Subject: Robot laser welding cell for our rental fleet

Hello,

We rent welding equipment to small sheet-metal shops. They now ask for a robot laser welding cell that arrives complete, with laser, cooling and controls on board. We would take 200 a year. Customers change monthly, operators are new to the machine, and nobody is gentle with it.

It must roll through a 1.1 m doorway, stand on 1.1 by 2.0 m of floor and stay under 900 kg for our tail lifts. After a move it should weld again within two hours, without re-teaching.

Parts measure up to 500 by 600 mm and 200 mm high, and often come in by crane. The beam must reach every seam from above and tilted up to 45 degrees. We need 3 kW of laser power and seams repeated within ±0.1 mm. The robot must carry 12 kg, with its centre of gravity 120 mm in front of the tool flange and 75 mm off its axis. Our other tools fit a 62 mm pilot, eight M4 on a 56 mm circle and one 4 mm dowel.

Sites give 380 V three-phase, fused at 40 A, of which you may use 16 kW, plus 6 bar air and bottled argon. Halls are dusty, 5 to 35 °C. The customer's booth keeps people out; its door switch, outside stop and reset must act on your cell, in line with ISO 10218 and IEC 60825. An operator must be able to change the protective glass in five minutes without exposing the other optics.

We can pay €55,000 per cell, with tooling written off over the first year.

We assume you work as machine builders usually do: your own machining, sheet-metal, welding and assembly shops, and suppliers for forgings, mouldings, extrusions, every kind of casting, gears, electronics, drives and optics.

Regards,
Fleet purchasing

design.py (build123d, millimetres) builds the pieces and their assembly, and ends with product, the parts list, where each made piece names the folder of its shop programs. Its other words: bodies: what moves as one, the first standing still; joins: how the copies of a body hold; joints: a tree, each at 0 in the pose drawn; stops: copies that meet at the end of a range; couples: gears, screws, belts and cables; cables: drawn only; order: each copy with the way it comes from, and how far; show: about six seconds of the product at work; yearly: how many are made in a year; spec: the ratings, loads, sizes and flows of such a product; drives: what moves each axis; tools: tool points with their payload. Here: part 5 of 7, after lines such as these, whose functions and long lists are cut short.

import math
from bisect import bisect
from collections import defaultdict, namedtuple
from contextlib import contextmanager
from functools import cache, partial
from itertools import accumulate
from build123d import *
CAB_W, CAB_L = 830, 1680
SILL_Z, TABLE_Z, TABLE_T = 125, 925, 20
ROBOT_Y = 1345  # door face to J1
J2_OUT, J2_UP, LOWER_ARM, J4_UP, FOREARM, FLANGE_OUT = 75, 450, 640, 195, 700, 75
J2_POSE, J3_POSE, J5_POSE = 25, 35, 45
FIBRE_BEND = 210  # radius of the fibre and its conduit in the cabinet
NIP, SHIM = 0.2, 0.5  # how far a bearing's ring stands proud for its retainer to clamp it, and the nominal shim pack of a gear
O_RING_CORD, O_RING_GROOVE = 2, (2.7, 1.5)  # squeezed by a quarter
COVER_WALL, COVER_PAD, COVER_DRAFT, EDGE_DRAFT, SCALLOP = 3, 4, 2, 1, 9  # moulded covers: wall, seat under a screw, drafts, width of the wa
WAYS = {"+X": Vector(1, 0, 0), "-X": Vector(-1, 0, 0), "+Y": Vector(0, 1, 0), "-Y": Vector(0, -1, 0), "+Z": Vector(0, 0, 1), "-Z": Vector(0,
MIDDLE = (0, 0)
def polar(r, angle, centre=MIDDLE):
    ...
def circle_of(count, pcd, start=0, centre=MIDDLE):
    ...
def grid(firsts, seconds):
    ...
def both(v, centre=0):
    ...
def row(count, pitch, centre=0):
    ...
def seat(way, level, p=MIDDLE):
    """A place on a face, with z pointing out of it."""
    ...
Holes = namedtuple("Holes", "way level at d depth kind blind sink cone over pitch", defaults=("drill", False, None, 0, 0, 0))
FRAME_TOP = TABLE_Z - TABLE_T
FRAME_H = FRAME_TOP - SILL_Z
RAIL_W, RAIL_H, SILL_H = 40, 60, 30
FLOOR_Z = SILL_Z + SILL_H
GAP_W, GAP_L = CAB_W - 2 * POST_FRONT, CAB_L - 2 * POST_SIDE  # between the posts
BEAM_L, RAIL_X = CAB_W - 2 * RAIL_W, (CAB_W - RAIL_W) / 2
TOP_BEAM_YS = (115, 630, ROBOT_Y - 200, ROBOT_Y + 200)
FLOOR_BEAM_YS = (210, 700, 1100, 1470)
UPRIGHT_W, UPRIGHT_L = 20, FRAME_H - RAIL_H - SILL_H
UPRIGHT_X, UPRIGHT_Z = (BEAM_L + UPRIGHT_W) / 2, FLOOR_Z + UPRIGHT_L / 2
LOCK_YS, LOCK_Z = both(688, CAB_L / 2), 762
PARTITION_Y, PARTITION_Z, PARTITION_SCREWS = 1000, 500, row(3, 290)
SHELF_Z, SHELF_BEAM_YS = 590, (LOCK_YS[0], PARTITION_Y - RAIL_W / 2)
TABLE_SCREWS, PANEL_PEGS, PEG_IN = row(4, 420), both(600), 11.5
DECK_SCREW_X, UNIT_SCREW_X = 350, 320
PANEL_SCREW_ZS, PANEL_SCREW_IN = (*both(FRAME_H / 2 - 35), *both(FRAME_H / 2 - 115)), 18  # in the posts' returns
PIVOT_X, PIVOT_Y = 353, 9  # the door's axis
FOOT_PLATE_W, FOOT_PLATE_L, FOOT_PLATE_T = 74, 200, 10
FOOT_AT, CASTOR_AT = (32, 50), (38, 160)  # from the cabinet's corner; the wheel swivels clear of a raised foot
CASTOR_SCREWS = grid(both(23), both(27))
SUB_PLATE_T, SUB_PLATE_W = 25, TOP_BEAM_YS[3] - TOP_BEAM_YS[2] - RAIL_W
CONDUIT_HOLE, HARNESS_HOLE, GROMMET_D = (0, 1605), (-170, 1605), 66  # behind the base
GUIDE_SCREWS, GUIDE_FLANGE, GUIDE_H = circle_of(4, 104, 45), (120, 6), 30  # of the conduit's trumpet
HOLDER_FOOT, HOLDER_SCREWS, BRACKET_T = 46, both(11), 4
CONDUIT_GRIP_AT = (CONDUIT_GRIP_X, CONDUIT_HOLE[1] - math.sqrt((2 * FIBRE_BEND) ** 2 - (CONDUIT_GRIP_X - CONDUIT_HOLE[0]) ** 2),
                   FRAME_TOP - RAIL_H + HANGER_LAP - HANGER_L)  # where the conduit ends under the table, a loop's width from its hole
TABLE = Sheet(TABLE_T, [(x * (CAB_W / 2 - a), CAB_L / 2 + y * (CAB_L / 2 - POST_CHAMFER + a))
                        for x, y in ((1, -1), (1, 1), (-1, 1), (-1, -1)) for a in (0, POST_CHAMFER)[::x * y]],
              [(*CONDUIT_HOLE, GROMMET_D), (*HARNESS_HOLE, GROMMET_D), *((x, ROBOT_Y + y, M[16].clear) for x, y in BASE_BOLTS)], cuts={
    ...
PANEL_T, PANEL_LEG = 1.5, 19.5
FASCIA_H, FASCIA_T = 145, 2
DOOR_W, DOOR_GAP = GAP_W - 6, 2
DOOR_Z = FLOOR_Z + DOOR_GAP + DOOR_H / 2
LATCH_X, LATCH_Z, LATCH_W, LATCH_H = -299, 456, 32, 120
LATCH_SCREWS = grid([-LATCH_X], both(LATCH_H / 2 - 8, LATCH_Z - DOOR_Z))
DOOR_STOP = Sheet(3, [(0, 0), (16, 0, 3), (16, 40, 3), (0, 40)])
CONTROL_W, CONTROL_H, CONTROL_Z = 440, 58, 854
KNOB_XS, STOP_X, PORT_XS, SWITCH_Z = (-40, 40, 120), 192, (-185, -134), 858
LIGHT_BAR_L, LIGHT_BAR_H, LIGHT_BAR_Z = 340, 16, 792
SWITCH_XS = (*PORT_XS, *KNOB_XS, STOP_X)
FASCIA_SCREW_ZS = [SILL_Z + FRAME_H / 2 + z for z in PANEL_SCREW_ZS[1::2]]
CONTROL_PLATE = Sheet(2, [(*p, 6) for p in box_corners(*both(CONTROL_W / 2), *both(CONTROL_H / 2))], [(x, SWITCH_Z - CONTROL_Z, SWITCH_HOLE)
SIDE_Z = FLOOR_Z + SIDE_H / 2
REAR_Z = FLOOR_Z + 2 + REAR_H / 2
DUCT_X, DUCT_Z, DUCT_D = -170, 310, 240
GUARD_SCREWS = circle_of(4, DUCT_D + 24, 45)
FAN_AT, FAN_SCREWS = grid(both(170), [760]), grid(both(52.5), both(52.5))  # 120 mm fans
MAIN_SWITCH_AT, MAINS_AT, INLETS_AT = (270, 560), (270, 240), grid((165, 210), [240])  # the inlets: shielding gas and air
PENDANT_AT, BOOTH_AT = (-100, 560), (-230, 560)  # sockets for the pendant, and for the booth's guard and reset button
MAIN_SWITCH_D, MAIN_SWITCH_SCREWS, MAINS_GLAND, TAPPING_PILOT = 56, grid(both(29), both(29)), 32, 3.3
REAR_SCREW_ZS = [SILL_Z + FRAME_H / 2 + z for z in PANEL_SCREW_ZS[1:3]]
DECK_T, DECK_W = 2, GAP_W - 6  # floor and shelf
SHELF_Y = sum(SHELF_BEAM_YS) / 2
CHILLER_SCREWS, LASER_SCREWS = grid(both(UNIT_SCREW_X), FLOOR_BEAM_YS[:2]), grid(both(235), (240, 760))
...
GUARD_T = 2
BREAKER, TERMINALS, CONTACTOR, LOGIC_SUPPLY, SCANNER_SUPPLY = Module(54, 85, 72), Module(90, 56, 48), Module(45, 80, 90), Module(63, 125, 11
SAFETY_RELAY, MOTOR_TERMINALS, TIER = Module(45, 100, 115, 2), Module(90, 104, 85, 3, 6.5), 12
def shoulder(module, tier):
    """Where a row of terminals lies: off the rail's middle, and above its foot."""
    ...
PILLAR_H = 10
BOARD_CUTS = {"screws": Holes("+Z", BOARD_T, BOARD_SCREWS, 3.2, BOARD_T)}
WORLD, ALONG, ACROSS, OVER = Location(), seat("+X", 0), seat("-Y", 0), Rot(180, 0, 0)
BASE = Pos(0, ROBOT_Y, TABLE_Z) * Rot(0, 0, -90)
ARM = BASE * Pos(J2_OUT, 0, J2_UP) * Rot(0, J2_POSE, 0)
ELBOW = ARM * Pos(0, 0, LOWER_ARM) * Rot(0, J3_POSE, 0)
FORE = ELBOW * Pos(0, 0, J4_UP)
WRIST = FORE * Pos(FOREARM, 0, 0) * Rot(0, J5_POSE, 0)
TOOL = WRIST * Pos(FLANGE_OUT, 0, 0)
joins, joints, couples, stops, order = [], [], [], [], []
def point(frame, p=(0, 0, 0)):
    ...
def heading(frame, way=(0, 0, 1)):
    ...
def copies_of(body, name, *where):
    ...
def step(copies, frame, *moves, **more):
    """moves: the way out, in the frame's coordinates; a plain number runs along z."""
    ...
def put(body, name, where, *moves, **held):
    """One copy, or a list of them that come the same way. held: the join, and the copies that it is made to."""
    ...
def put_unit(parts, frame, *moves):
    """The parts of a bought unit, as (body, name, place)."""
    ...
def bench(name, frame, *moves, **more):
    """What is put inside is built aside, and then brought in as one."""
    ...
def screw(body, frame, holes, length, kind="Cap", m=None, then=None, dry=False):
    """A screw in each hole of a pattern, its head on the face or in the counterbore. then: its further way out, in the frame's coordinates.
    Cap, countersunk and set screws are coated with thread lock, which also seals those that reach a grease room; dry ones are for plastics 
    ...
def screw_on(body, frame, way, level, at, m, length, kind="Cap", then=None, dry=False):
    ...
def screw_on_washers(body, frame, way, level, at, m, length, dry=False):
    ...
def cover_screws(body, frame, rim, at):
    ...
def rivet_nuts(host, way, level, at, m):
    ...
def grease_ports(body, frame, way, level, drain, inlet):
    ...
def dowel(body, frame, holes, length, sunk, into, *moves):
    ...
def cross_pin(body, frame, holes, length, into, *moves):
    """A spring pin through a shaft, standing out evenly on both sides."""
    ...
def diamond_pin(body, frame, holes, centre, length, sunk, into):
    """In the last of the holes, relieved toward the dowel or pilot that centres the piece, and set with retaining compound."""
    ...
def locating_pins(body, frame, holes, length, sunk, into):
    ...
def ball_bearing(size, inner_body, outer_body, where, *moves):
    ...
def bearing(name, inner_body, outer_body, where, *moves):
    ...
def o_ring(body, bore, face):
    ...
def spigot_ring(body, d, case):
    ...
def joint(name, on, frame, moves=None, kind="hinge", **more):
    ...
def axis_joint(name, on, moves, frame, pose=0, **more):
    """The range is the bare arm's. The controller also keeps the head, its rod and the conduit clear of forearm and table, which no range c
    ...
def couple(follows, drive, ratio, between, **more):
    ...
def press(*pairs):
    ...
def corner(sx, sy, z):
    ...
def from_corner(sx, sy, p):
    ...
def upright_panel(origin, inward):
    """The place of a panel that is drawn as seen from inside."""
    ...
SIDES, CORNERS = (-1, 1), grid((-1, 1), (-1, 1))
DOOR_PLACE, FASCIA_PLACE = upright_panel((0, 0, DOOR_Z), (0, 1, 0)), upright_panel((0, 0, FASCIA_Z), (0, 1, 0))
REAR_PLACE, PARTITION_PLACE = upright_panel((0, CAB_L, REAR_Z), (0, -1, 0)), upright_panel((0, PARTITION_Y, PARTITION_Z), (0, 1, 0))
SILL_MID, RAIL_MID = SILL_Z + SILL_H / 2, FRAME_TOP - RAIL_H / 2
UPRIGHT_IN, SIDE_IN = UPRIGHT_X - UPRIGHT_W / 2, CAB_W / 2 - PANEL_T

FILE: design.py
EARTHS = {  # welded studs, masked from the powder
    "frame": seat("-X", UPRIGHT_IN, (LOCK_YS[1], 430)), "beside the door": seat("-X", UPRIGHT_IN, (LOCK_YS[0], 700)), "beside the fascia": seat("+X", -UPRIGHT_IN, (LOCK_YS[0], 700)),
    "door": seat("+Y", PANEL_T, (270, 700)), "fascia": seat("+Y", FASCIA_T, (-280, 820)), "rear panel": seat("-Y", CAB_L - PANEL_T, (180, 420)),
    "table": seat("-Z", FRAME_TOP, (300, 1300)), "left panel": seat("+X", -SIDE_IN, (1300, 480)), "right panel": seat("-X", SIDE_IN, (1300, 480))}


def fit_earths(hosts, body="frame"):
    """hosts: the copy that each stud is welded to. That is coated before the tags go on."""
    for name, host in hosts.items():
        put(body, "Earth stud", EARTHS[name], 20, weld=host)
    for name in hosts:
        put(body, "Earth tag", EARTHS[name] * Pos(0, 0, STUD_FOOT), STUD_L + 2)
        put(body, "Stiff nut M5", EARTHS[name] * Pos(0, 0, STUD_FOOT + EARTH_TAG[2]), STUD_L + 2)


def pegs(side):
    return [(side * (CAB_W / 2 - PEG_IN), CAB_L / 2 + y) for y in PANEL_PEGS]


def fit_frame():
    post = dict(zip(CORNERS, put("frame", "Corner post", [corner(*c, SILL_Z + FRAME_H / 2) for c in CORNERS], 100)))
    sills = [put("frame", "Side sill", Pos(s * RAIL_X, CAB_L / 2, SILL_MID) * Rot(0, 0, 90 * s), (0, -60, 0), weld=[post[s, -1], post[s, 1]]) for s in SIDES]
    front_sill = put("frame", "Front sill", Pos(0, RAIL_W / 2, SILL_MID), (0, -60, 0), weld=[post[-1, -1], post[1, -1]])
    put("frame", "Rear sill", Pos(0, CAB_L - RAIL_W / 2, SILL_MID), (0, 60, 0), weld=[post[-1, 1], post[1, 1]])
    floor_beams = put("frame", "Cross beam", [Pos(0, y, SILL_MID) for y in FLOOR_BEAM_YS], 50, weld=sills)
    rails = [put("frame", "Top rail", Pos(s * RAIL_X, CAB_L / 2, RAIL_MID) * Rot(0, 0, 90), 70, weld=[post[s, -1], post[s, 1]]) for s in SIDES]
    lock_uprights, middle_uprights = [], []
    for s, sill, rail in zip(SIDES, sills, rails):
        locks = [Plane((s * UPRIGHT_X, y, UPRIGHT_Z), x_dir=(0, 0, 1), z_dir=(s, 0, 0)).location for y in LOCK_YS]
        middle = Plane((s * UPRIGHT_X, SHELF_BEAM_YS[1], UPRIGHT_Z), x_dir=(0, 0, 1), z_dir=(0, 1, 0)).location
        lock_uprights.append(put("frame", "Lock upright", locks, 60, weld=[sill, rail]))
        middle_uprights.append(put("frame", "Middle upright", middle, (0, 60 * s, 0), weld=[sill, rail]))
    shelf_beams = [put("frame", "Cross beam", Pos(0, y, SHELF_Z - SILL_H / 2), (0, 60, 0), weld=ends) for y, ends in zip(SHELF_BEAM_YS, ([front for front, _ in lock_uprights], middle_uprights))]
    beams = put("frame", "Top beam", [Pos(0, y, RAIL_MID) for y in TOP_BEAM_YS], 70, weld=rails)
    put("frame", "Sub plate", Pos(0, ROBOT_Y, FRAME_TOP - SUB_PLATE_T), 40, weld=beams[2:])
    put("frame", "Conduit hanger", Pos(*CONDUIT_GRIP_AT) * seat("+X", HOLDER_FOOT), -30, weld=rails[1])
    put("frame", "Door stop", Pos(-GAP_W / 2, PANEL_LEG + DOOR_STOP.t, LATCH_Z + LATCH_AXIS[1] - 20) * ACROSS, (30, 0, 0), weld=post[-1, -1])
    for sx, sy in CORNERS:
        put("frame", "Foot plate", corner(sx, sy, SILL_Z - FOOT_PLATE_T / 2) * Pos(0, 0, -FOOT_PLATE_T / 2), (-80, 0, 0), weld=[post[sx, sy], sills[sx > 0]])
    fit_earths({"beside the fascia": lock_uprights[0][0], "beside the door": lock_uprights[1][0], "frame": lock_uprights[1][1]})

    for k, (sx, sy) in enumerate(CORNERS, 1):
        foot, castor = from_corner(sx, sy, FOOT_AT), from_corner(sx, sy, CASTOR_AT)
        put("frame", "Levelling foot", foot, -60)
        put("frame", "Lock nut M16", foot * Pos(0, 0, SILL_Z), 45)
        axle = castor * seat("+Y", 0, (TRAIL, WHEEL_D / 2))
        put_unit([("frame", "Castor plate", castor), (f"swivel {k}", "Castor fork", castor), (f"wheel {k}", "Castor wheel", axle)], castor, -30)
        screw_on("frame", castor, "-Z", PLATE_Z - CASTOR_T, CASTOR_SCREWS, 8, 12, then=[-90])
        joint(f"swivel {k}", "frame", castor * Pos(0, 0, SWIVEL_Z))
        joint(f"wheel {k}", f"swivel {k}", axle)
    rivet_nuts(front_sill, "+Z", FLOOR_Z, [(PIVOT_X, PIVOT_Y)], 5)
    for beam, y, z in (*zip(floor_beams, FLOOR_BEAM_YS, [FLOOR_Z] * 4), *zip(shelf_beams, SHELF_BEAM_YS, [SHELF_Z] * 2)):
        rivet_nuts(beam, "+Z", z, grid(both(DECK_SCREW_X), [y]), 5)
    for beam, y in zip(floor_beams, FLOOR_BEAM_YS[:2]):
        rivet_nuts(beam, "+Z", FLOOR_Z, grid(both(UNIT_SCREW_X), [y]), 6)
    for s, inward, outward, sill, rail, locks, middle in zip(SIDES, ("+X", "-X"), ("-X", "+X"), sills, rails, lock_uprights, middle_uprights):
        rivet_nuts(rail, "+Z", FRAME_TOP, [(s * RAIL_X, CAB_L / 2 + y) for y in TABLE_SCREWS], 8)
        rivet_nuts(sill, "+Z", FLOOR_Z, pegs(s), 5)
        rivet_nuts(middle, "+Y", PARTITION_Y, [(s * UPRIGHT_X, PARTITION_Z + v) for v in PARTITION_SCREWS], 5)
        rivet_nuts(post[s, -1], inward, s * GAP_W / 2, grid([PANEL_SCREW_IN], FASCIA_SCREW_ZS), 5)
        rivet_nuts(post[s, 1], inward, s * GAP_W / 2, grid([CAB_L - PANEL_SCREW_IN], REAR_SCREW_ZS), 5)
        for upright, y in zip(locks, LOCK_YS):
            rivet_nuts(upright, outward, s * (UPRIGHT_X + UPRIGHT_W / 2), [(y, LOCK_Z)], 6)


# What the cabinet holds
ON_PARTITION = PARTITION_PLACE * Pos(0, 0, DECK_T)
CHILLER_PLACE, LASER_PLACE = Pos(0, CHILLER_Y, FLOOR_Z + DECK_T), Pos(0, LASER_Y, SHELF_Z + DECK_T)
DRIVE_PLACES = [ON_PARTITION * Pos(u, DRIVE_V) for u in (*LARGE_DRIVE_US, *SMALL_DRIVE_US)]
CONTROLLER_PLACE, BOARD_PLACE = ON_PARTITION * Pos(CONTROLLER_U, DRIVE_V), ON_PARTITION * Pos(*BOARD_AT, PILLAR_H)
RESISTOR_PLACE, *VALVE_PLACES = (ON_PARTITION * Pos(*at) * Rot(0, 0, 90) for at in (RESISTOR_AT, *VALVES_AT))
RAIL_GAP, RAIL_ROW = 2, [("Main breaker", BREAKER), ("Terminal block", TERMINALS), ("Laser breaker", BREAKER), *[("Branch breaker", BREAKER)] * 2, *[("Contactor", CONTACTOR)] * 2,
                         ("Motor terminals", MOTOR_TERMINALS), ("Safety relay", SAFETY_RELAY), ("Logic supply", LOGIC_SUPPLY), ("Scanner supply", SCANNER_SUPPLY)]
RAIL_LAYOUT = [(name, module, end - module.w / 2 - DIN_L / 2) for (name, module), end in zip(RAIL_ROW, accumulate(module.w + RAIL_GAP for _, module in RAIL_ROW))]


def fit_case(name, case, where, length, *moves):
    put("frame", name, where, *(moves or [30]))
    screw_on("frame", where, "+Z", EAR_T, case.ears, case.screw, length, dry=case is LASER)


def fit_grommet(name, where):
    step(copies_of("frame", name, where), where, in_place="opened")


def fit_insides():
    grip = Pos(*CONDUIT_GRIP_AT) * Rot(0, 0, 180)
    put("frame", "Conduit grip", grip, (20, 0, 0))
    screw_on("frame", grip, "-X", -HOLDER_FOOT - BRACKET_T, HOLDER_THREADS.at, 6, 12)
    put("frame", "Floor", Pos(0, CAB_L / 2, FLOOR_Z), (0, -CAB_L, 0))
    screw_on("frame", WORLD, "+Z", FLOOR_Z + DECK_T, FLOOR_SCREWS, 5, 12, "Button")
    fit_case("Chiller", CHILLER, CHILLER_PLACE, 20, (0, 0, 15), (0, -900, 0))
    with bench("laser on its shelf", WORLD, 14, (0, -1100, 0)):
        put("frame", "Shelf", Pos(0, SHELF_Y, SHELF_Z))
        fit_case("Laser source", LASER, LASER_PLACE, 12)
        put("frame", "Stiff nut M5", [seat("-Z", SHELF_Z, p) for p in LASER_SCREWS], 10)
    screw_on("frame", WORLD, "+Z", SHELF_Z + DECK_T, SHELF_SCREWS, 5, 12, "Button")
    with bench("switch panel", WORLD, (0, 10, 0), (CAB_W, 0, 0)):
        partition = put("frame", "Partition", PARTITION_PLACE)
        put("frame", "Clinch nut M4", [PARTITION_PLACE * seat("-Z", 0, p) for p in CLINCHED], 10, press=partition)
        put("frame", "Standoff M3", [BOARD_PLACE * Pos(*p, -PILLAR_H - DECK_T) for p in BOARD_SCREWS], -20, press=partition)
        for hole in (WET_HOLE, LASER_HOLE):
            fit_grommet("Partition grommet", PARTITION_PLACE * Pos(*hole))
        rail = put("frame", "DIN rail", ON_PARTITION * Pos(0, DIN_V), 20)
        screw_on("frame", ON_PARTITION, "+Z", 1, grid(DIN_SCREWS, [DIN_V]), 4, 6, "Button")
        for name, _, u in RAIL_LAYOUT:
            put("frame", name, ON_PARTITION * Pos(u, DIN_V), 20, snap=rail)
        for k, where in enumerate(DRIVE_PLACES):
            fit_case(*(("Large servo drive", LARGE_DRIVE), ("Small servo drive", SMALL_DRIVE))[k // 3], where, 8)
        fit_case("Motion controller", CONTROLLER, CONTROLLER_PLACE, 8)
        fit_case("Braking resistor", RESISTOR, RESISTOR_PLACE, 8)
        for where in VALVE_PLACES:
            fit_case("Gas valve", GAS_VALVE, where, 8)
        put("frame", "Brake board", BOARD_PLACE, 20)
        screw("frame", BOARD_PLACE, BOARD_CUTS["screws"], 6, "Button", 3)
        put("frame", "Earth tag", ON_PARTITION * Pos(*EARTH_AT), 10)
        screw_on("frame", ON_PARTITION, "+Z", EARTH_TAG[2], [EARTH_AT], 5, 12, dry=True)
        put("frame", "Stiff nut M5", PARTITION_PLACE * seat("-Z", 0, EARTH_AT), 12)
    for s in SIDES:
        screw_on("frame", PARTITION_PLACE, "+Z", DECK_T, grid([s * UPRIGHT_X], PARTITION_SCREWS), 5, 12, "Button", [(s * 60, 0, 20)])
    put("frame", "Air duct", seat("+Y", DUCT_START, (DUCT_X, DUCT_Z)), 900)  # slipped on the spigot, and shut in by the rear panel


def rear_place(at):
    return REAR_PLACE * Pos(at[0], at[1] - REAR_Z) * OVER


def control_place(x):
    return seat("-Y", -CONTROL_PLATE.t, (x, SWITCH_Z))


def panel_nut(body, name, face, behind):
    put(body, name, face * Pos(0, 0, -behind) * OVER, SWITCH_DEPTH)


def fit_panels():
    def post_screws(y, zs):
        for s, way in zip(SIDES, ("+X", "-X")):
            screw_on("frame", WORLD, way, s * (GAP_W / 2 - (FASCIA_T if y < CAB_L / 2 else PANEL_T)), grid([y], zs), 5, 12, "Button", [(-s * 20, math.copysign(40, CAB_L / 2 - y), 0), FRAME_H])

    with bench("rear wall", WORLD, (0, 120, 0)):
        fit_earths({"rear panel": put("frame", "Rear panel", REAR_PLACE)})
        put("frame", "Outlet guard", rear_place((DUCT_X, DUCT_Z)), 10)
        screw_on("frame", rear_place((DUCT_X, DUCT_Z)), "+Z", GUARD_T, GUARD_SCREWS, 4.2, 13, "Tapping")
        for k, at in enumerate(FAN_AT, 1):
            fan = rear_place(at) * OVER * Pos(0, 0, PANEL_T)
            put_unit([("frame", "Fan frame", fan), (f"fan {k}", "Fan rotor", fan)], fan, 30)
            screw_on("frame", rear_place(at), "+Z", 0, FAN_SCREWS, 4.2, 13, "Tapping")
            joint(f"fan {k}", "frame", fan)
        switch = rear_place(MAIN_SWITCH_AT)
        pair = put_unit([("frame", "Main switch", switch), ("main switch", "Main switch handle", switch)], switch, MAIN_SWITCH_DEPTH + 5)
        screw_on("frame", switch, "+Z", 6, MAIN_SWITCH_SCREWS, 4.2, 13, "Tapping")
        joint("main switch", "frame", switch, range=[0, 90], holds_by=pair)
        for name, at, nut in (("Mains gland", MAINS_AT, "Gland nut M32"), *(("Gas inlet", at, "Panel nut M22") for at in INLETS_AT), *(("Port", at, "Panel nut M22") for at in (PENDANT_AT, BOOTH_AT))):
            put("frame", name, rear_place(at), SWITCH_DEPTH + 5)
            panel_nut("frame", nut, rear_place(at), PANEL_T)
    post_screws(CAB_L - PANEL_SCREW_IN, REAR_SCREW_ZS)

    with bench("control desk", WORLD, (0, -80, 0)):
        fascia = put("frame", "Fascia", FASCIA_PLACE)
        fit_earths({"fascia": fascia})
        put("frame", "Light bar", seat("-Y", 0, (0, LIGHT_BAR_Z)), -20, glue=fascia)
        put("frame", "Control plate", seat("-Y", 0, (0, CONTROL_Z)), 10)
        put("frame", "Port", [control_place(x) for x in PORT_XS], SWITCH_DEPTH + 5)
        for k, x in enumerate(KNOB_XS, 1):
            pair = put_unit([("frame", "Selector switch", control_place(x)), (f"selector {k}", "Selector knob", control_place(x))], control_place(x), SWITCH_DEPTH + 5)
            joint(f"selector {k}", "frame", control_place(x), range=[-90, 0], holds_by=pair)
        stop = control_place(STOP_X)
        pair = put_unit([("frame", "Stop switch", stop), ("stop button", "Stop button", stop)], stop, SWITCH_DEPTH + 5)
        joint("stop button", "frame", stop, kind="slide", range=[-STOP_STROKE, 0], holds_by=pair)
        for x in SWITCH_XS:
            panel_nut("frame", "Panel nut M22", control_place(x), CONTROL_PLATE.t + FASCIA_T)
    post_screws(PANEL_SCREW_IN, FASCIA_SCREW_ZS)

    pivot, latch = Pos(PIVOT_X, PIVOT_Y), seat("-Y", 0, (LATCH_X, LATCH_Z))
    barrel = latch * Pos(*LATCH_AXIS)
    put("frame", "Thrust washer", pivot * Pos(0, 0, FLOOR_Z), 10)
    with bench("door leaf", WORLD, (0, -80, 0)):
        door = put("door", "Door", DOOR_PLACE)
        fit_earths({"door": door}, "door")
        pair = put_unit([("door", "Latch housing", latch), ("latch", "Latch barrel", barrel)], latch, 35)
        screw_on("door", DOOR_PLACE, "+Z", PANEL_T, LATCH_SCREWS, 4, 6, "Button")
    put("latch", "Latch cam", barrel, -15)
    screw_on("latch", barrel, "-Z", -LATCH_DEPTH - LATCH_CAM[1], [MIDDLE], 5, 8)
    reach = DOOR_GAP + PANEL_T + 0.5
    put("frame", "Pivot screw", pivot * Pos(0, 0, FLOOR_Z + reach), 35, (0, 100, 0), (100, 0, 0))
    put("frame", "Pivot screw", pivot * Pos(0, 0, FRAME_TOP - FASCIA_H - reach) * OVER, 18, (0, -100, 0), (100, 0, 0))
    put("frame", "Stiff nut M5", pivot * Pos(0, 0, FRAME_TOP - FASCIA_H + FASCIA_T), 12)
    joint("door", "frame", pivot * Pos(0, 0, DOOR_Z), range=[0, 115], after={"latch": 90})
    joint("latch", "door", barrel, range=[0, 90], holds_by=pair)
    stops.append({"joint": "door", "at": 0, "between": [door, "Door stop-1"]})

    table = Pos(0, 0, FRAME_TOP)
    with bench("table top", table, 50):
        top = put("frame", "Table", table)
        fit_earths({"table": top})
    screw("frame", table, TABLE.cuts["frame screws"], 35, "Countersunk")
    fit_grommet("Table grommet", table * Pos(*HARNESS_HOLE))
    guide = Pos(*CONDUIT_HOLE, TABLE_Z)
    put("frame", "Conduit trumpet", guide, TABLE_T + 10)
    screw_on("frame", guide, "+Z", GUIDE_FLANGE[1], GUIDE_SCREWS, 6, 16, dry=True)
    locating_pins("frame", table, TABLE.cuts["robot dowels"], *TABLE_PIN[1:], top)


def fit_side_panels():
    for s, name in zip(SIDES, ("left panel", "right panel")):
        screw_on("frame", WORLD, "+Z", FLOOR_Z, pegs(s), 5, 10)
        with bench(name, WORLD, 8, (s * 100, 0, 0), turn={"at": [s * CAB_W / 2, CAB_L / 2, FLOOR_Z], "axis": [0, s, 0], "angle": 5}):
            fit_earths({name: put("frame", "Side panel", upright_panel((s * CAB_W / 2, CAB_L / 2, SIDE_Z), (-s, 0, 0)))})
        put("frame", "Panel lock", [seat("-+"[s > 0] + "X", s * CAB_W / 2, (y, LOCK_Z)) for y in LOCK_YS], 35)


# The arm
MOTORS = {
    "J1": (LARGE, "frame", BASE * Pos(*J1_MOTOR_AT, DECK_Z) * Rot(0, 0, -90)),
    "J2": (LARGE, "turret", BASE * seat("-Y", J2_MOTOR_Y, J2_AT)),
    "J3": (MEDIUM, "elbow", ELBOW * seat("-Y", J3_MOTOR_Y) * Rot(0, 0, 180)),
    "J4": (SMALL, "elbow", ELBOW * seat("-Y", J4_PLATE_Y + J4_PLATE_T, J4_MOTOR_AT) * Rot(0, 0, -90)),
    "J5": (SMALL, "forearm", FORE * seat("+X", MOTOR_WALL_X, J5_SHAFT_AT) * Rot(0, 0, 90)),
    "J6": (SMALL, "forearm", FORE * seat("+X", MOTOR_WALL_X, J6_SHAFT_AT) * Rot(0, 0, 90))}
MOTOR_SCREWS = {LARGE: (25, 40), MEDIUM: (20, 30), SMALL: (16, 20)}  # lengths of tie and brake screws
windings = {}


def socket_places(axis):
    m, _, frame = MOTORS[axis]
    return [frame * seat("-Z", m.cap_back, p) for p in m.sockets]


def fit_motor(axis):
    m, body, frame = MOTORS[axis]
    rotor, size, long = f"{axis} rotor", m.size, -m.end + m.tip[1] + 5
    housing = put(body, f"{size} motor housing", frame)
    stator = put(body, f"{size} stator", frame, -long, glue=housing)
    with bench(f"{axis} motor shaft", frame, -long):
        shaft = put(rotor, f"{size} motor shaft", frame)
        windings[axis] = [stator, put(rotor, f"{size} rotor", frame, m.encoder_back, glue=shaft)]
        front = ball_bearing(m.bearing, rotor, body, frame * Pos(0, 0, -m.front), m.front + m.tip[1] + 2)
        rear = ball_bearing(m.bearing, rotor, body, frame * Pos(0, 0, m.end + 2.7 - m.bearing[2]), m.encoder_back - m.end - 5)
        press((front[0], shaft), (rear[0], shaft))
    press((front[1], housing))
    put(body, f"{size} motor seal", frame * Pos(0, 0, m.pilot[1] - 0.5) * OVER, -m.tip[1] - 5, press=housing)
    back = m.encoder_back - m.end - 5
    shield = put(body, f"{size} motor shield", frame, back, press=rear[1])
    put(body, f"{size} lead bush", frame * Pos(*m.lead_at), -20, press=shield)
    hub = put_unit([(rotor, f"{size} brake hub", frame), (rotor, f"{size} brake disc", frame), (body, f"{size} brake", frame)], frame, back)[0]
    joins.append([hub, shaft, "glue"])
    put(rotor, f"{size} code disc", frame, -20, glue=shaft)
    put(body, f"{size} encoder", frame, -20)
    screw_on(body, frame, "-Z", m.brake_back - 2, m.brake_screws, m.tie, MOTOR_SCREWS[m][1])
    put(body, f"{size} motor cap", frame, back)
    screw_on(body, frame, "-Z", m.shield_back - m.cap_flange, m.ties, m.tie, MOTOR_SCREWS[m][0])
    for where, thread in zip(socket_places(axis), (m.power_thread, SIGNAL_THREAD)):
        put(body, f"Motor socket M{thread}", where, 10)
    key = shaft_cuts(m)["key seat"]
    put(rotor, f"Key {key.size[0]}", frame * seat("+X", key.level - key.depth, key.at) * Rot(0, 0, 90), 10, press=shaft)
    joint(rotor, body, frame)
    return shaft


def mount_motor(axis, length):
    """A motor of J1 to J3, on an O-ring in the wall of its grease room."""
    m, body, frame = MOTORS[axis]
    o_ring(body, m.pilot[0], frame * OVER)
    with bench(f"{axis} motor", frame, -45):
        shaft = fit_motor(axis)
        if axis == "J1":
            put("J1 rotor", "J1 pinion", frame, 35)
            screw("J1 rotor", frame * Pos(0.5, 0), J1_PINION_CUTS["set screw"], 5, "Set", 5)
    screw_on(body, frame, "-Z", -m.flange[1], m.mounts, m.flange[3], length)
    return shaft


def fit_buffer(axis, body, where, into):
    post = put(body, f"{axis} buffer post", where, POST_SPIGOT[1] + 5, press=into)
    put(body, "Buffer", where * Pos(0, 0, BUFFER_POSTS[axis] - BUFFER_L), BUFFER_L + 2, press=post)

def fit_output(reducer, screws, pin, length, into):
    """The lower arm on a reducer's output: the pin is driven first."""
    d, long = reducer.pin
    put("lower arm", f"Spring pin {d}x{long}", ARM * seat(pin.way, pin.level, pin.at[0]) * Pos(0, 0, -long), long + 40, press=into)
    screw_on_washers("lower arm", ARM, *screws[:3], reducer.output_m, length)


def fit_plug_block(body, where, length):
    put(body, "Plug block", where, 20)
    screw_on(body, where, "+Z", EAR_T, grid(both(BLOCK_EARS), [0]), 4, length, dry=True)


TURRET_BLOCK = BASE * Pos(*TURRET_PLUG_AT, NECK_TOP)
ELBOW_BLOCK = FORE * ALONG * seat("-Z", J4_REAR_COVER.start, (ELBOW_PLUG_SCREWS[0][0], ELBOW_PLUG_SCREWS[0][1] + BLOCK_EARS)) * Rot(0, 0, 90)
FORE_BLOCK = FORE * seat("-Y", FORE_INNER - FORE_WALL - 4, (FORE_PLUG_SCREWS[0][0], 0)) * Rot(0, 0, 90)
PLUG_PLATE_PLACE = BASE * seat("+X", BASE_REAR + 1 - PLUG_PLATE.t)
BASE_PLUGS = [PLUG_PLATE_PLACE * Pos(*at) * Rot(0, 180, 0) for at in (POWER_PLUG_AT, SIGNAL_PLUG_AT)]
BATTERY_PLACE = BASE * seat("+Y", BATTERY_RIM, BATTERY_AT)


def fit_base():
    pedestal = put("frame", "Base pedestal", BASE, 40)
    screw("frame", BASE, PEDESTAL_CUTS["table bolts"], 55)
    locating_pins("frame", BASE, PEDESTAL_CUTS["deck dowels"], *DECK_PIN[1:], pedestal)
    with bench("plug plate", PLUG_PLATE_PLACE, -40):
        put("frame", "Plug plate", PLUG_PLATE_PLACE)
        for where in BASE_PLUGS:
            put("frame", "Base plug", where, 30)
            panel_nut("frame", "Plug nut M40", where, PLUG_PLATE.t)
    screw_on("frame", PLUG_PLATE_PLACE, "-Z", 0, PLUG_PLATE_SCREWS, 5, 12)
    put("frame", "Eyebolt", [BASE * seat("-X", BASE_REAR + 1, p) for p in EYEBOLTS], 20)
    put("frame", "Battery holder", BATTERY_PLACE * Pos(-6, 0), 20, glue=pedestal)
    put("frame", "Cell", [BATTERY_PLACE * seat("+Y", -CELL_L / 2, (x - 6, CELL_UP - (CELL_BAY - CELL_D) / 2)) for x in row(4, CELL_PITCH)], (0, -20, 0))
    put("frame", "Cell fuse", BATTERY_PLACE * Pos(*CELL_FUSE_AT), 20, glue=pedestal)
    put("frame", "Battery cover", BASE, (0, 25, 0))
    cover_screws("frame", BASE, BATTERY_RIM, BATTERY_SCREWS)

    reducer, gear = BASE * Pos(0, 0, DECK_TOP), Rot(0, 0, 180 / J1_TEETH[1].count)
    with bench("J1 drive", BASE, DECK_Z):
        turret = put("turret", "Turret", BASE)
        diamond_pin("turret", BASE, TURRET_CUTS["J1 dowel"], MIDDLE, *DECK_PIN[1:], turret)
        dowel("turret", BASE, TURRET_CUTS["stops"], STOP_L, STOP_SUNK, turret)
        put("turret", "Stop dog", BASE, -30)
        screw("turret", BASE, TURRET_CUTS["dog screws"], 35)
        with bench("J1 reducer", BASE, -20):
            _, output, centre = put_unit([("frame", "J1 reducer case", reducer), ("turret", "J1 reducer output", reducer), ("J1 wheel", "J1 reducer input", reducer * gear)], reducer)
            put("turret", "Cable pipe", BASE, 110, glue=output)
            for bore in J1_O_RINGS:
                o_ring("turret", bore, reducer * Pos(0, 0, J1_OUTPUT_H))
            spigot_ring("frame", J1_PILOT_D, reducer)
        screw("turret", reducer, J1_REDUCER_CUTS["output"], 70)
        wheel = put("J1 wheel", "J1 wheel", BASE * Pos(0, 0, J1_WHEEL_Z) * gear, -45)
        screw("J1 wheel", BASE * Pos(0, 0, J1_WHEEL_Z) * gear, J1_WHEEL_CUTS["screws"], 16)
        with bench("gear deck", BASE, -60):
            deck = put("frame", "Base deck", BASE)
            fit_buffer("J1", "frame", BASE * Pos(*J1_STOP_AT, DECK_TOP), deck)
            screw("frame", BASE, DECK_CUTS["grease drain"], 8, "Set", GREASE_THREAD)
        for p in J1_CASE_SCREWS:
            screw("frame", reducer, J1_REDUCER_CUTS["case"]._replace(at=[p]), 35, m=10, then=[(*p, 0)])
        put("frame", "Pipe seal", BASE * Pos(0, 0, DECK_Z + PIPE_SEAL[2]) * OVER, 20, press=deck)
        put("frame", "Grease nipple", BASE * Pos(*J1_NIPPLE_AT, DECK_TOP), 10, (20, -20, 0))
        mount_motor("J1", 25)
    screw("frame", BASE, DECK_CUTS["pedestal screws"], 35)
    put("frame", "Base cover", BASE, (280, 0, 0))
    for x, y in BASE_COVER_SCREWS:
        screw_on_washers("frame", BASE, "+Z", base_cover_low(x + 4), [(x, y)], 6, 20, dry=True)
    fit_plug_block("turret", TURRET_BLOCK, 12)
    axis_joint("J1", "frame", "turret", reducer)
    joint("J1 wheel", "frame", reducer)
    couple("J1 wheel", "J1", J1_RATIO, [centre, output], unit=True)
    couple("J1 rotor", "J1 wheel", -J1_TEETH[1].count / J1_TEETH[0].count, ["J1 pinion-1", wheel])


def fit_reducer(axis, r, case_body, case, output_body, output, shaft, case_screw):
    with bench(f"{axis} reducer", case, 45):
        parts = put_unit([(case_body, f"{axis} reducer case", case), (output_body, f"{axis} reducer output", output), (f"{axis} rotor", f"{axis} reducer input", MOTORS[axis][2])], case)
        spigot_ring(case_body, r.spigot[0], case)
    joins.append([parts[2], shaft, "glue"])
    screw(case_body, case, reducer_cuts(r)["case"], case_screw)
    o_ring(output_body, reducer_o_ring(r), output * Pos(0, 0, r.output[1]))
    return parts[:0:-1]


HUB_CAPS = [ARM * seat("-Y", J2_CAP_Y), ARM * seat("-Y", J3_CAP_Y, J3_AT)]
HUB_SOCKETS = [lid * Rot(0, 0, turn) for lid, turn in zip(HUB_CAPS, (0, 180))]


def fit_shoulder():
    grease_ports("turret", BASE, "+Y", J2_MOTOR_Y, *J2_GREASE)
    shaft = mount_motor("J2", 25)
    put("turret", "Shoulder cover", BASE, (0, 220, 0))
    cover_screws("turret", BASE, SHOULDER_RIM, SHOULDER_SCREWS)
    pair = fit_reducer("J2", J2_REDUCER, "turret", BASE * seat("-Y", J2_SEAT, J2_AT), "lower arm", ARM * seat("-Y", J2_SEAT), shaft, 40)
    with bench("lower arm", ARM, (0, -60, 0)):
        arm = put("lower arm", "Lower arm", ARM)
        fit_buffer("J2", "lower arm", ARM * seat("+Y", J2_BUFFER_Y, J2_BUFFER_AT), arm)
        fit_buffer("J3", "lower arm", ARM * seat("+Y", J3_FACE, J3_BUFFER_AT), arm)
        screw_on("lower arm", ARM, "+Y", ARM_STUD_Y, ARM_STUDS, 6, 8, "Button")
    fit_output(J2_REDUCER, ARM_CUTS["J2 screws"], ARM_CUTS["J2 pin"], 35, [arm, pair[1]])
    axis_joint("J2", "turret", "lower arm", ARM * seat("+Y", J2_FACE), J2_POSE)
    couple("J2 rotor", "J2", -J2_REDUCER.ratio, pair, unit=True)


J4_RATIO, J5_RATIO, J6_RING_RATIO = 60, 60, 11
# Each hypoid stage is a matched, lapped set that is bought. One shim behind its ring gear sets the backlash, and one at its pinion the depth.
# The flat joints of the grease rooms of J4, J5 and J6 are closed with liquid gasket, which is not drawn


def clamp_pinion(axis, name, pinion, z):
    _, body, motor = MOTORS[axis]
    press((bearing(name, f"{axis} rotor", body, motor * Pos(0, 0, z), -40)[0], pinion))
    put(f"{axis} rotor", "Pinion lock nut", motor * Pos(0, 0, z - LOCK_NUT[2]), -20)


def fit_j4():
    axis, (m, _, motor) = FORE * ALONG, MOTORS["J4"]
    plate = ELBOW * seat("+Y", J4_PLATE_Y, J4_MOTOR_AT)
    bearing("J4", "forearm", "elbow", axis * Pos(0, 0, J4_BEARING_X), 20)
    spindle = put("forearm", "J4 spindle", axis, 20)
    with bench("J4 ring", axis, 35):
        ring_copy = put("elbow", "J4 ring", axis)
        put("elbow", "J4 front seal", axis * Pos(0, 0, FOREARM_ROOT - 2 - J4_SEAL[2]), 12, press=ring_copy)
    screw("elbow", axis, J4_RING_CUTS["screws"], 25)
    put("forearm", "J4 gear shim", axis * Pos(0, 0, J4_BEARING_X - SHIM), -135)
    gear = put("forearm", "J4 ring gear", axis, -140)
    with bench("forearm", axis, 30):
        fit_forearm()
    screw("forearm", axis, J4_GEAR_CUTS["screws"], 70)
    tube = put("forearm", "J4 tube", axis, -180, glue=spindle)
    with bench("J4 rear cover", axis, -25):
        cover = put("elbow", "J4 rear cover", axis)
        put("elbow", "J4 rear seal", axis * Pos(0, 0, BARREL_REAR + 4) * OVER, -12, press=cover)
        grease_ports("elbow", axis, "-Z", J4_REAR_COVER.start, *J4_GREASE)
    screw("elbow", axis, J4_REAR_CUTS["screws"], 14)
    put("forearm", "Edge bush", axis * Pos(0, 0, J4_TUBE.start), -12, glue=tube)
    fit_plug_block("elbow", ELBOW_BLOCK, 8)
    with bench("J4 motor", plate, 120):
        shaft = fit_motor("J4")
        put("elbow", "J4 motor plate", plate, -35)
        screw("elbow", plate, J4_PLATE_CUTS["motor screws"], 10, "Countersunk")
        with bench("J4 pinion", motor, 25):
            pinion = put("J4 rotor", "J4 hypoid pinion", motor)
            put("J4 rotor", "J4 pinion shim", motor * Pos(0, 0, J4_PINION_BEARING_Z + J4_PINION_BEARING[2]), -20)
            clamp_pinion("J4", "J4 pinion", pinion, J4_PINION_BEARING_Z)
        joins.append([pinion, shaft, "glue"])
    screw("elbow", plate, J4_PLATE_CUTS["elbow screws"], 12)
    put("elbow", "J4 cover", ELBOW, (0, 70, 0))
    cover_screws("elbow", ELBOW, LOBE_RIM, J4_COVER_SCREWS)
    axis_joint("J4", "elbow", "forearm", axis * Pos(0, 0, BARREL_FRONT))
    couple("J4 rotor", "J4", J4_RATIO, [pinion, gear], unit=True)


def fit_elbow():
    with bench("elbow", ELBOW, (0, 50, 0)):
        dowel("elbow", ELBOW, ELBOW_CUTS["stops"], STOP_L, STOP_SUNK, put("elbow", "Elbow", ELBOW))
        fit_j4()
        grease_ports("elbow", ELBOW, "+Y", J3_MOTOR_Y, *J3_GREASE[::-1])
        shaft = mount_motor("J3", 20)
        put("elbow", "J3 cover", ELBOW, (0, 160, 0))
        cover_screws("elbow", ELBOW, J3_MOTOR_Y, J3_COVER_SCREWS)
        pair = fit_reducer("J3", J3_REDUCER, "elbow", ELBOW * seat("-Y", J3_SEAT), "lower arm", ARM * seat("-Y", J3_SEAT, J3_AT), shaft, 35)
    fit_output(J3_REDUCER, ARM_CUTS["J3 screws"], ARM_CUTS["J3 pin"], 30, ["Lower arm-1", pair[1]])
    for axis, lid, socket in zip(("J2", "J3"), HUB_CAPS, HUB_SOCKETS):
        with bench(f"{axis} hub cap", lid, 35):
            put("lower arm", "Hub cap", lid)
            put("lower arm", "Harness socket", socket, -40)
            put("lower arm", "Plug nut M40", lid * Pos(0, 0, HUB_CAP_T), 40)
        screw_on("lower arm", lid, "+Z", HUB_CAP_T, HUB_CAP_SCREWS, 4, 12, "Button")
    axis_joint("J3", "lower arm", "elbow", ELBOW * seat("+Y", J3_FACE), J3_POSE)
    couple("J3 rotor", "J3", J3_REDUCER.ratio, pair, unit=True)


def fit_forearm():
    forearm, shafts = put("forearm", "Forearm", FORE), {}
    for axis in ("J6", "J5"):
        with bench(f"{axis} motor", FORE, (-SMALL.tip[1] - 2, 0, 0), (0, -70, 0)):
            shafts[axis] = fit_motor(axis)
        screw("forearm", FORE, FOREARM_CUTS["motor screws"]._replace(at=circle_of(4, SMALL.flange[2], 45, WRIST_SHAFTS[axis == "J6"])), 12)
    fit_plug_block("forearm", FORE_BLOCK, 12)
    put("forearm", "Forearm cover", FORE, (0, -40, 0))
    screw_on("forearm", FORE, "-Y", FORE_RIM - COVER_PAD, FORE_COVER_SCREWS, 4, 12, "Button")
    locating_pins("forearm", FORE, FOREARM_CUTS["wrist dowels"], *WRIST_PIN[1:], forearm)
    with bench("wrist", FORE, (40, 0, 0)):
        pinions, gears = fit_wrist()
    joins.extend([pinions[axis], shaft, "glue"] for axis, shaft in shafts.items())
    screw_on("forearm", FORE, "+X", WRIST_FLANGE, WRIST_SCREWS, 5, 20)
    couple("J5 rotor", "J5", J5_RATIO, [pinions["J5"], gears[0]], unit=True)
    couple("J6 rotor", "cross shaft", J6_RING_RATIO, [pinions["J6"], gears[1]], unit=True)  # it turns with J5 as well, which the controller makes up for


def fit_wrist_pinion(axis, housing):
    motor = MOTORS[axis][2]
    put("forearm", "Pinion needle bearing", motor * Pos(0, 0, PINION_NEEDLES_X - MOTOR_WALL_X), -NEEDLE_SEAT - 5, press=housing)
    put("forearm", "Pinion shim", motor * Pos(0, 0, PINION_BEARING_Z + PINION_BEARING[2]), -PINION_SEAT - 5)
    with bench(f"{axis} pinion with its bearing", motor, -145):
        pinion = put(f"{axis} rotor", f"{axis} hypoid pinion", motor)
        clamp_pinion(axis, "Pinion", pinion, PINION_BEARING_Z)
    put("forearm", "Pinion lock ring", motor * Pos(0, 0, PINION_BEARING_Z - LOCK_NUT[2]), -20)  # with thread lock
    return pinion


def fit_wrist():
    fixed, cross, along = FORE * Pos(FOREARM, 0, 0) * ACROSS, WRIST * ACROSS, WRIST * ALONG
    pinion_place = along * Pos(*J6_PINION_AT) * Rot(0, 0, J6_PINION_TURN)
    housing = put("forearm", "Wrist housing", FORE)
    bearing("J5", "wrist", "forearm", fixed * Pos(0, 0, -J5_FACE), -12)
    retainer = fixed * Pos(0, 0, -J5_FACE - J5_RETAINER_T)
    put("forearm", "J5 retainer", retainer, -10)
    screw("forearm", retainer, J5_RETAINER.cuts["screws"], 10, "Countersunk")
    with bench("wrist body", cross, -20):
        body = put("wrist", "Wrist body", WRIST)
        put("wrist", "J6 inner seal", along * Pos(0, 0, GEAR_FLOOR) * OVER, -30, press=body)
        with bench("eccentric bush", along, 50):
            bush = put("wrist", "Eccentric bush", along * Pos(*BUSH_AT, NEEDLE_X))
            for x, way in ((NEEDLE_X, -15), (NEEDLE_X + NEEDLE_BEARING[2], 15)):
                put("wrist", "Needle bearing", pinion_place * Pos(0, 0, x), way, press=bush)
        joins.append([bush, body, "glue"])
        put("wrist", "Mitre washer", pinion_place * Pos(0, 0, GEAR_FLOOR), 30)
        pinion, out_of_room = put("J6 pinion", "J6 pinion", pinion_place, 60), (*polar(40, -J6_PINION_TURN), 0)
        with bench("tool flange", along, 30):
            put("flange", "Tool flange", along)
            bearing("J6", "flange", "wrist", along * Pos(0, 0, J6_BEARING_X), -16)
            put("flange", "J6 washer", along * Pos(0, 0, J6_TEETH[1].end), -10)
            gear = put("flange", "J6 gear", along, -10)
            screw("flange", along, J6_GEAR_CUTS["screws"], 14)
        with bench("J6 retainer", along, 15):
            retainer = put("wrist", "J6 retainer", along)
            put("wrist", "J6 seal", along * Pos(0, 0, J6_RING_FRONT + 1.5), 8, press=retainer)
        screw("wrist", along, J6_RETAINER_CUTS["screws"], 10, "Countersunk")
        put("wrist", "Mitre washer", pinion_place * Pos(0, 0, MITRE_BACK), -12, out_of_room)  # once the bush is set
        driven = put("J6 pinion", "Driven mitre gear", pinion_place, -12, out_of_room)
        cross_pin("J6 pinion", pinion_place, J6_PINION_CUTS["mitre pin"], MITRE_HUB_D, [pinion, driven], 30)
        grease_ports("wrist", WRIST, "+Y", J6_GREASE_Y, *J6_GREASE)
    with bench("cross shaft", cross, 60):
        shaft = put("cross shaft", "Cross shaft", cross)
        press((ball_bearing(CROSS_BEARING, "cross shaft", "wrist", cross * Pos(0, 0, CROSS_BEARING_ZS[0]), -22)[0], shaft))
        put("cross shaft", "Mitre washer", cross * Pos(0, 0, MITRE_APEX + MITRE_BACK), -12)
        driving = put("cross shaft", "Driving mitre gear", cross * Pos(0, 0, MITRE_APEX), -12)
        cross_pin("cross shaft", cross, CROSS_SHAFT_CUTS["mitre pin"], MITRE_HUB_D, [shaft, driving], 20)
    put("wrist", "Sealing cap", WRIST * seat("+Y", FORE_INNER - MITRE_CAP[1]), 10, press=body)
    put("wrist", "J5 gear shim", cross * Pos(0, 0, -WRIST_CHAMBER_Y), 45)
    j5_gear = put("wrist", "J5 ring gear", cross, 45)
    screw("wrist", cross, J5_GEAR_CUTS["screws"], 12)
    pinions = {axis: fit_wrist_pinion(axis, housing) for axis in ("J6", "J5")}
    put("cross shaft", "J6 gear shim", cross * Pos(0, 0, J6_RING_SEAT - SHIM), 30)
    cross_pin("cross shaft", cross, CROSS_SHAFT_CUTS["ring gear pin"], 20, shaft, 16, (0, 30, 0))
    j6_gear = put("cross shaft", "J6 ring gear", cross, 25)
    press((ball_bearing(COVER_BEARING, "cross shaft", "forearm", cross * Pos(0, 0, CROSS_BEARING_ZS[1]), 10)[0], shaft))
    put("forearm", "Wrist cover", fixed, 15)
    screw("forearm", fixed, WRIST_COVER_CUTS["screws"], 10)
    screw_on("forearm", fixed, "+Z", WRIST_COVER_TOP, J5_GREASE, GREASE_THREAD, 8, "Set")
    axis_joint("J5", "forearm", "wrist", WRIST * seat("+Y", J5_FACE), J5_POSE)
    axis_joint("J6", "wrist", "flange", along * Pos(0, 0, J6_RING_FRONT), after={"J5": -J5_POSE})  # with a straight wrist, head, rod and clamp go all round the forearm
    joint("J6 pinion", "wrist", pinion_place * Pos(0, 0, NEEDLE_X + NEEDLE_BEARING[2]))
    joint("cross shaft", "wrist", cross * Pos(0, 0, CROSS_BEARING_ZS[0]))
    couple("J6 pinion", "J6", -J6_TEETH[1].count / J6_TEETH[0].count, [pinion, gear])
    couple("cross shaft", "J6 pinion", -1, [driving, driven])
    return pinions, (j5_gear, j6_gear)


# The welding head and the conduit's fittings
HEAD = TOOL * ALONG
BEAM = HEAD * Pos(*BEAM_AT)
CAMERA_TUBE_PLACE, COLLIMATOR_PLACE = (TOOL * seat("-X", HEAD_TOP, at) for at in (BEAM_AT, FIBRE_AT))
CAMERA_PLACE, FIBRE_PLACE = CAMERA_TUBE_PLACE * Pos(0, 0, CAMERA_TUBE.height + C_RING_T), COLLIMATOR_PLACE * Pos(0, 0, COLLIMATOR_TUBE.height)
WATER_FITTINGS = [TOOL * seat(way, side * HEAD_HALF, WATER_AT) for way, side in (("-Y", -1), ("+Y", 1))]
GAS_FITTING, AIR_FITTING = (TOOL * seat(h.way, h.level, h.at[0]) for h in (GAS_BLOCK_CUTS["inlet"], KNIFE_CUTS["air inlet"]))
SCANNER_PLACES = [TOOL * seat(*place) for place in SCANNERS]
CLAMP_PLACE = BEAM * Pos(0, 0, CLAMP_X) * Rot(0, 0, CLAMP_TURN)
SLEEVE_PLACE = CLAMP_PLACE * Pos(CLAMP_REACH, 0) * OVER
TURRET_BRACKET_PLACE = BASE * seat("+X", TURRET_TAIL - TURRET_BRACKET_L / 2, (0, TURRET_BRACKET_Z))
ARM_BRACKET_PLACE = ARM * ARM_BRACKET_FRAME
HOLDERS = {
    "turret": BASE * Pos(*TURRET_HOLDER_AT) * Rot(0, 180, 0),
    "lower arm": ARM_BRACKET_PLACE * Plane((*ARM_HOLDER_UP, ARM_BRACKET_OUT), x_dir=polar(1, 90 - ARM_HOLDER_YAW), z_dir=polar(1, -ARM_HOLDER_YAW)).location,
    "elbow": ELBOW * Plane((ELBOW_HOLDER_X, ELBOW_HOLDER_Y, STAND_TOP + HOLDER_FOOT), x_dir=(0, 0, 1), z_dir=(1, 0, 0)).location}
COLLAR_PLACE = HOLDERS["elbow"] * Pos(0, 0, HOLDER_W / 2)


def fit_scanners():
    for where, mirror in zip(SCANNER_PLACES, ("Fold mirror", "Dichroic mirror")):
        clamp = put("flange", "Scanner clamp", where, 10)
        screw("flange", where, SCANNER_CLAMP_CUTS["foot screws"], 16)
        with bench(f"scanner with {mirror.lower()}", where, 60):
            scanner = put("flange", "Scanner", where)
            put("flange", mirror, where, -10, glue=scanner)
        joins.append([scanner, clamp, "clamp"])
        screw("flange", where, SCANNER_CLAMP_CUTS["screw"], 25)
    cover = TOOL * seat("+Y", HEAD_HALF, MIRROR_COVER_AT)
    put("flange", "Mirror cover", cover, 10)
    screw_on("flange", cover, "+Z", MIRROR_COVER.t, [p[:2] for p in MIRROR_COVER.cutouts], 3, 6, "Button")

def fit_optics():
    put("flange", "Mirror housing", TOOL)
    fit_scanners()
    with bench("camera tube", CAMERA_TUBE_PLACE, 20):
        put("flange", "Camera tube", CAMERA_TUBE_PLACE)
        put("flange", "Camera lens", CAMERA_TUBE_PLACE * Pos(0, 0, FILTER_T + SQUEEZED), -15)
        o_ring("flange", TUBE_LENS[0] - 2 * O_RING_CORD, CAMERA_TUBE_PLACE * Pos(0, 0, FILTER_T) * OVER)
        put("flange", "Laser filter", CAMERA_TUBE_PLACE, -5)
        for h in lens_set_screws(CAMERA_TUBE).values():
            screw("flange", CAMERA_TUBE_PLACE, h._replace(level=math.copysign(TUBE_LENS[0] / 2 + 4, h.level)), 4, "Set", 4)
    with bench("collimator tube", COLLIMATOR_PLACE, 20):
        put("flange", "Collimator tube", COLLIMATOR_PLACE)
        o_ring("flange", TUBE_LENS[0] - 2 * O_RING_CORD, COLLIMATOR_PLACE * Pos(0, 0, TUBE_LENS[1]) * OVER)
        put("flange", "Collimating lens", COLLIMATOR_PLACE, -12)
    for tube, where in ((CAMERA_TUBE, CAMERA_TUBE_PLACE), (COLLIMATOR_TUBE, COLLIMATOR_PLACE)):
        screw_on("flange", where, "+Z", TUBE_FLANGE_T, tube.screws, 3, 12)
    put("flange", "C-mount ring", CAMERA_PLACE * Pos(0, 0, -C_RING_T), 12)
    put("flange", "Camera", CAMERA_PLACE, 12)
    put("flange", "Camera housing", TOOL, (-CAMERA_HOUSING_CUTS["camera room"].depth - 5, 0, 0))
    screw("flange", TOOL, CAMERA_HOUSING_CUTS["screws"], 55)
    put("flange", "Fibre socket", FIBRE_PLACE, 12)
    with bench("lens housing", HEAD, 20):
        put("flange", "Lens housing", TOOL)
        put("flange", "Fixed glass", BEAM * Pos(0, 0, FOCUS_LENS_X + FOCUS_LENS[1] + LENS_SPACER[2]), -30)
        put("flange", "Lens spacer", BEAM * Pos(0, 0, FOCUS_LENS_X + FOCUS_LENS[1]), -30)
        put("flange", "Focusing lens", BEAM * Pos(0, 0, FOCUS_LENS_X), -25)
        o_ring("flange", FOCUS_LENS[0] - 2 * O_RING_CORD, BEAM * Pos(0, 0, FOCUS_LENS_X - SQUEEZED) * OVER)
    put("flange", "Focus housing", TOOL, (20, 0, 0))
    screw("flange", TOOL, FOCUS_HOUSING_CUTS["screws"], 60)
    glass_x = DRAWER_X + DRAWER_CUTS["glass seat"].depth - GLASS[1]
    with bench("glass drawer", TOOL, -50):
        put("flange", "Glass drawer", TOOL)
        put("flange", "Cover glass", BEAM * Pos(0, 0, glass_x), -15)
        o_ring("flange", GLASS[0] - 2 * O_RING_CORD, BEAM * Pos(0, 0, glass_x - SQUEEZED) * OVER)
    put("flange", "Thumb screw", TOOL * seat("-Z", DRAWER_BACK - DRAWER_LIP, DRAWER_SCREW[0]), 15)
    put("flange", "Nozzle tube", BEAM, 15)
    screw_on("flange", TOOL, "-Y", NOZZLE_FLAT - NOZZLE_SEAT[0] / 2 - 12, FOCUS_HOUSING_CUTS["nozzle screw"].at, 4, 12, "Set", [(0, -5, 0)])
    put("flange", "Nozzle tip", BEAM, 12)
    for where in WATER_FITTINGS:
        put("flange", "Tube fitting", where, 10)
    with bench("gas nozzle", TOOL, (0, -15, 0)):
        put("flange", "Gas pipe", TOOL, (15, 0, 0), solder=put("flange", "Gas block", TOOL))
        put("flange", "Tube fitting", GAS_FITTING, 10)
    screw("flange", TOOL, GAS_BLOCK_CUTS["screws"], 25)
    driver = put("flange", "Scanner driver", TOOL, 10)
    screw("flange", TOOL, DRIVER_CUTS["screws"], 12)
    put("flange", "Driver window", TOOL * Pos(*DRIVER_CUTS["window"].at, DRIVER_CUTS["window"].level - 1), 10, glue=driver)
    with bench("cross jet", TOOL, (0, 15, 0)):
        put("flange", "Air knife", TOOL)
        put("flange", "Tube fitting", AIR_FITTING, 10)
    screw("flange", TOOL, KNIFE_CUTS["screws"], 16)
    with bench("tracker", TOOL, (15, 0, 0), 60):
        put("flange", "Tracker bracket", TOOL)
        put("flange", "Seam tracker", TOOL, (40, 0, 0))
        screw("flange", TOOL, TRACKER_BRACKET_CUTS["tracker screws"], 16)
    screw("flange", TOOL, TRACKER_BRACKET_CUTS["head screws"], 16)


def fit_head():
    with bench("welding head", HEAD, 20):
        bracket = put("flange", "Head bracket", TOOL)
        with bench("optics", TOOL, 20):
            fit_optics()
        screw_on("flange", TOOL, "-Z", HEAD_BACK - BRACKET_WALL, HEAD_SCREWS, 5, 20)
    screw_on("flange", TOOL, "+X", BRACKET_FLOOR, FLANGE_SCREWS, 4, 16, then=[(90, 0, 0)])
    dowel("flange", TOOL, Holes("+X", BRACKET_FLOOR, FLANGE_DOWEL, 4, 0), 14, 14, bracket, 100)
    rod = put("flange", "Support rod", BEAM, -ROD_SOCKET - 5, glue="Camera housing-1")
    cross_pin("flange", BEAM, ROD_CUTS["pin"], ROD_PIN[1], ["Camera housing-1", rod], -ROD_PIN[1] - 5)
    plate = CLAMP_PLACE * seat("-Y", CLAMP_PLATE_Y)
    with bench("end clamp", CLAMP_PLACE, ROD_TOP - CLAMP_X - ROD_BLOCK_H):
        put("flange", "End holder", CLAMP_PLACE * Pos(CLAMP_REACH, 0))
        put("flange", "End sleeve", SLEEVE_PLACE, -SLEEVE_TOP - CLAMP_H)
        put("flange", "Sleeve nut", SLEEVE_PLACE, 25)
        rod_block = put("flange", "Rod block", CLAMP_PLACE, (-10, 0, 0))
        put("flange", "Clamp plate", plate, 10)
        screw("flange", plate, CLAMP_PLATE.cuts["screws"], 14)
    joins.append([rod_block, rod, "clamp"])
    screw("flange", CLAMP_PLACE, ROD_BLOCK_CUTS["screws"], 25)


def fit_holders():
    for body, name, where, wall, way in (("turret", "Turret bracket", TURRET_BRACKET_PLACE, TURRET_BRACKET.wall, -20), ("lower arm", "Arm bracket", ARM_BRACKET_PLACE, BRACKET_T, (0, 20, 0))):
        with bench(f"{body} holder", where, way):
            put(body, name, where)
            put(body, "Conduit holder", HOLDERS[body], (20, 0, 0))
            screw_on(body, HOLDERS[body], "-X", -HOLDER_FOOT - wall, HOLDER_THREADS.at, 6, 12)
    screw_on("turret", BASE, "-X", TURRET_TAIL - TURRET_BRACKET.wall, TURRET_BRACKET_SCREWS, 6, 12)
    screw_on("lower arm", ARM, "+Y", J3_FACE + BRACKET_T, ARM_PAD_SCREWS, 6, 12)
    with bench("elbow holder", ELBOW, 20):
        put("elbow", "Elbow stand", ELBOW)
        put("elbow", "Conduit holder", HOLDERS["elbow"], (20, 0, 0))
        screw("elbow", ELBOW, STAND_CUTS["holder screws"], 20)
    screw("elbow", ELBOW, STAND_CUTS["pad screws"], 20)
    put("elbow", "Stop collar", COLLAR_PLACE, 20)


for fit in (fit_frame, fit_insides, fit_panels, fit_base, fit_shoulder, fit_elbow, fit_head, fit_holders, fit_side_panels):
    fit()


# Rails: 380 V three-phase, 40 A, on 10 mm2: gland, main switch, main breaker, terminals; from there a breaker of 25 A for the laser (15 A, on 4 mm2), and two
#   of 16 A: the chiller with both supplies (8 A), and through two contactors in series the six drives (9 A), chained by 4 x 1.5 mm2.
# DC link, 540 to 750 V: chained through all six drives by 2 x 2.5 mm2, so that the chopper of drive 1 takes every axis's braking energy to the resistor.
# Earth: from the terminals to a screw on the partition and a stud each on frame, table, rear and side panels; from the frame to door and fascia;
#   to laser, chiller and arm by a core of their cables.
# 24 V, 10 A: logic supply to safety relay, controller, brake board, fans, camera and tracker. +-15 V, 3 A: scanner supply to the scanner driver.
# Safety relay, two channels each: stop button; pendant stop; pendant enabling switch; the third selector (teach or run); and at the booth socket the guard
#   door, which is the laser's remote interlock, and the outside stop. Any of them opens the laser's interlock and tells the controller at once; the drives
#   brake the arm, and after 0.5 s the relay drops both contactors and the brake board's supply. It closes again only on the reset button at the booth socket,
#   and only if both contactors have reported open.
# Laser: one lead from the controller, with enable, gate and 0 to 10 V for power, and ready and alarm back. The chiller's flow and heat contacts lie in
#   the laser's interlock by one lead, and report to the controller by another. Scanner driver, camera and tracker each have a lead from the controller.
# Motors J1 to J3: large drives 1 to 3, 6 A rated and 21 A peak, on 1.5 mm2. J4 to J6: small drives 1 to 3, 1 A rated and 5 A peak, on 0.34 mm2.
#   Brakes: outputs 1 to 6 of the brake board, 0.25 to 0.8 A each, on 0.34 mm2. Each motor has six poles of the motor terminals: three phases, brake and earth.
#   From there the power trunk (9 x 1.5, 21 x 0.34 and earth) goes to the base; inside, J1 and J2 have a cable each, and J3 to J6 share one to the junctions.
# Encoders: 5 V from their drives, each by its own screened lead to the signal plug, and on by the junctions to each motor's second socket;
#   the four cells, behind their fuse, keep their count.
# Gas valve: output 7 of the brake board; air valve: output 8. Light bar, ports and the other selectors: the controller. Braking resistor: drive 1.
# Water: one circuit of the chiller for the laser; the other through the mirror housing and then the fibre socket. Gas goes to the gas pipe, air to the cross jet.
# The conduit is gripped under the table, and hangs from there in a loop that gives 600 mm through the trumpet as J1 turns, and takes it back by its weight.
#   It slides in the arm's holders; its stop collar puts that pull on the elbow, and keeps it off the head.
# A cable of several cores is drawn to one of its terminals, and the conduit's leads end on both sides of it
POWER, SIGNAL, EARTH, WATER, GAS, FIBRE = "black rubber", "dark grey plastic", "green plastic", "blue plastic", "white plastic", "yellow plastic"
cables = []


def at(body, frame, p=(0, 0, 0), way=None):
    return [body, point(frame, p), way and heading(frame, WAYS[way] if isinstance(way, str) else Vector(way).normalized())]


def fixed(x, y, z, way=None):
    return at("frame", WORLD, (x, y, z), way)


def fibre_bend(centre, out, way, angle):
    """The stations of an arc in the cabinet. out: from its centre to its start; way: its heading there."""
    count = math.ceil(angle / 30)
    turns = [polar(1, angle * k / count) for k in range(count + 1)]
    return [fixed(*(centre + (out * cos + way * sin) * FIBRE_BEND), way * cos - out * sin) for cos, sin in turns]


def past_loop(z):
    """A way to the rear, between the conduit's loop and the right panel."""
    return fixed(UPRIGHT_X, CONDUIT_GRIP_AT[1] + 20, z)


def back(station):
    body, p, way = station
    return [body, p, [-v for v in way]]


def cable(d, finish, *stations):
    """Both end stations point out of their terminals; where a station between them gives no direction, the cable runs evenly through it."""
    stations = [*stations[:-1], back(stations[-1])]
    for k, (body, p, way) in enumerate(stations):
        if not way:
            mean = (Vector(p) - Vector(stations[k - 1][1])).normalized() + (Vector(stations[k + 1][1]) - Vector(p)).normalized()
            stations[k] = [body, p, [round(v, 3) for v in mean.normalized()]]
    cables.append({"d": d, "finish": finish, "through": stations})


def jumper(d, finish, start, end, clear=0):
    """An arch between two terminals on the partition."""
    middle = (Vector(start[1]) + Vector(end[1])) / 2
    rise = max(min(math.dist(start[1], end[1]) / 2, 70), 4 * d)
    cable(d, finish, start, fixed(middle.X, max(start[1][1], end[1][1], PARTITION_Y + clear) + rise, middle.Z), end)


def on_rail(k, u=0, side=1, tier=0):
    _, module, centre = RAIL_LAYOUT[k]
    v, z = shoulder(module, tier)
    return at("frame", ON_PARTITION, (centre + u, DIN_V + side * v, z), "+Z")


def on_case(where, case, u, v):
    return at("frame", where, (u, v, case.depth), "+Z")


def on_drive(k, u, v):
    return on_case(DRIVE_PLACES[k], (LARGE_DRIVE, SMALL_DRIVE)[k // 3], u, v)


def on_controller(u, v):
    return on_case(CONTROLLER_PLACE, CONTROLLER, u, v)
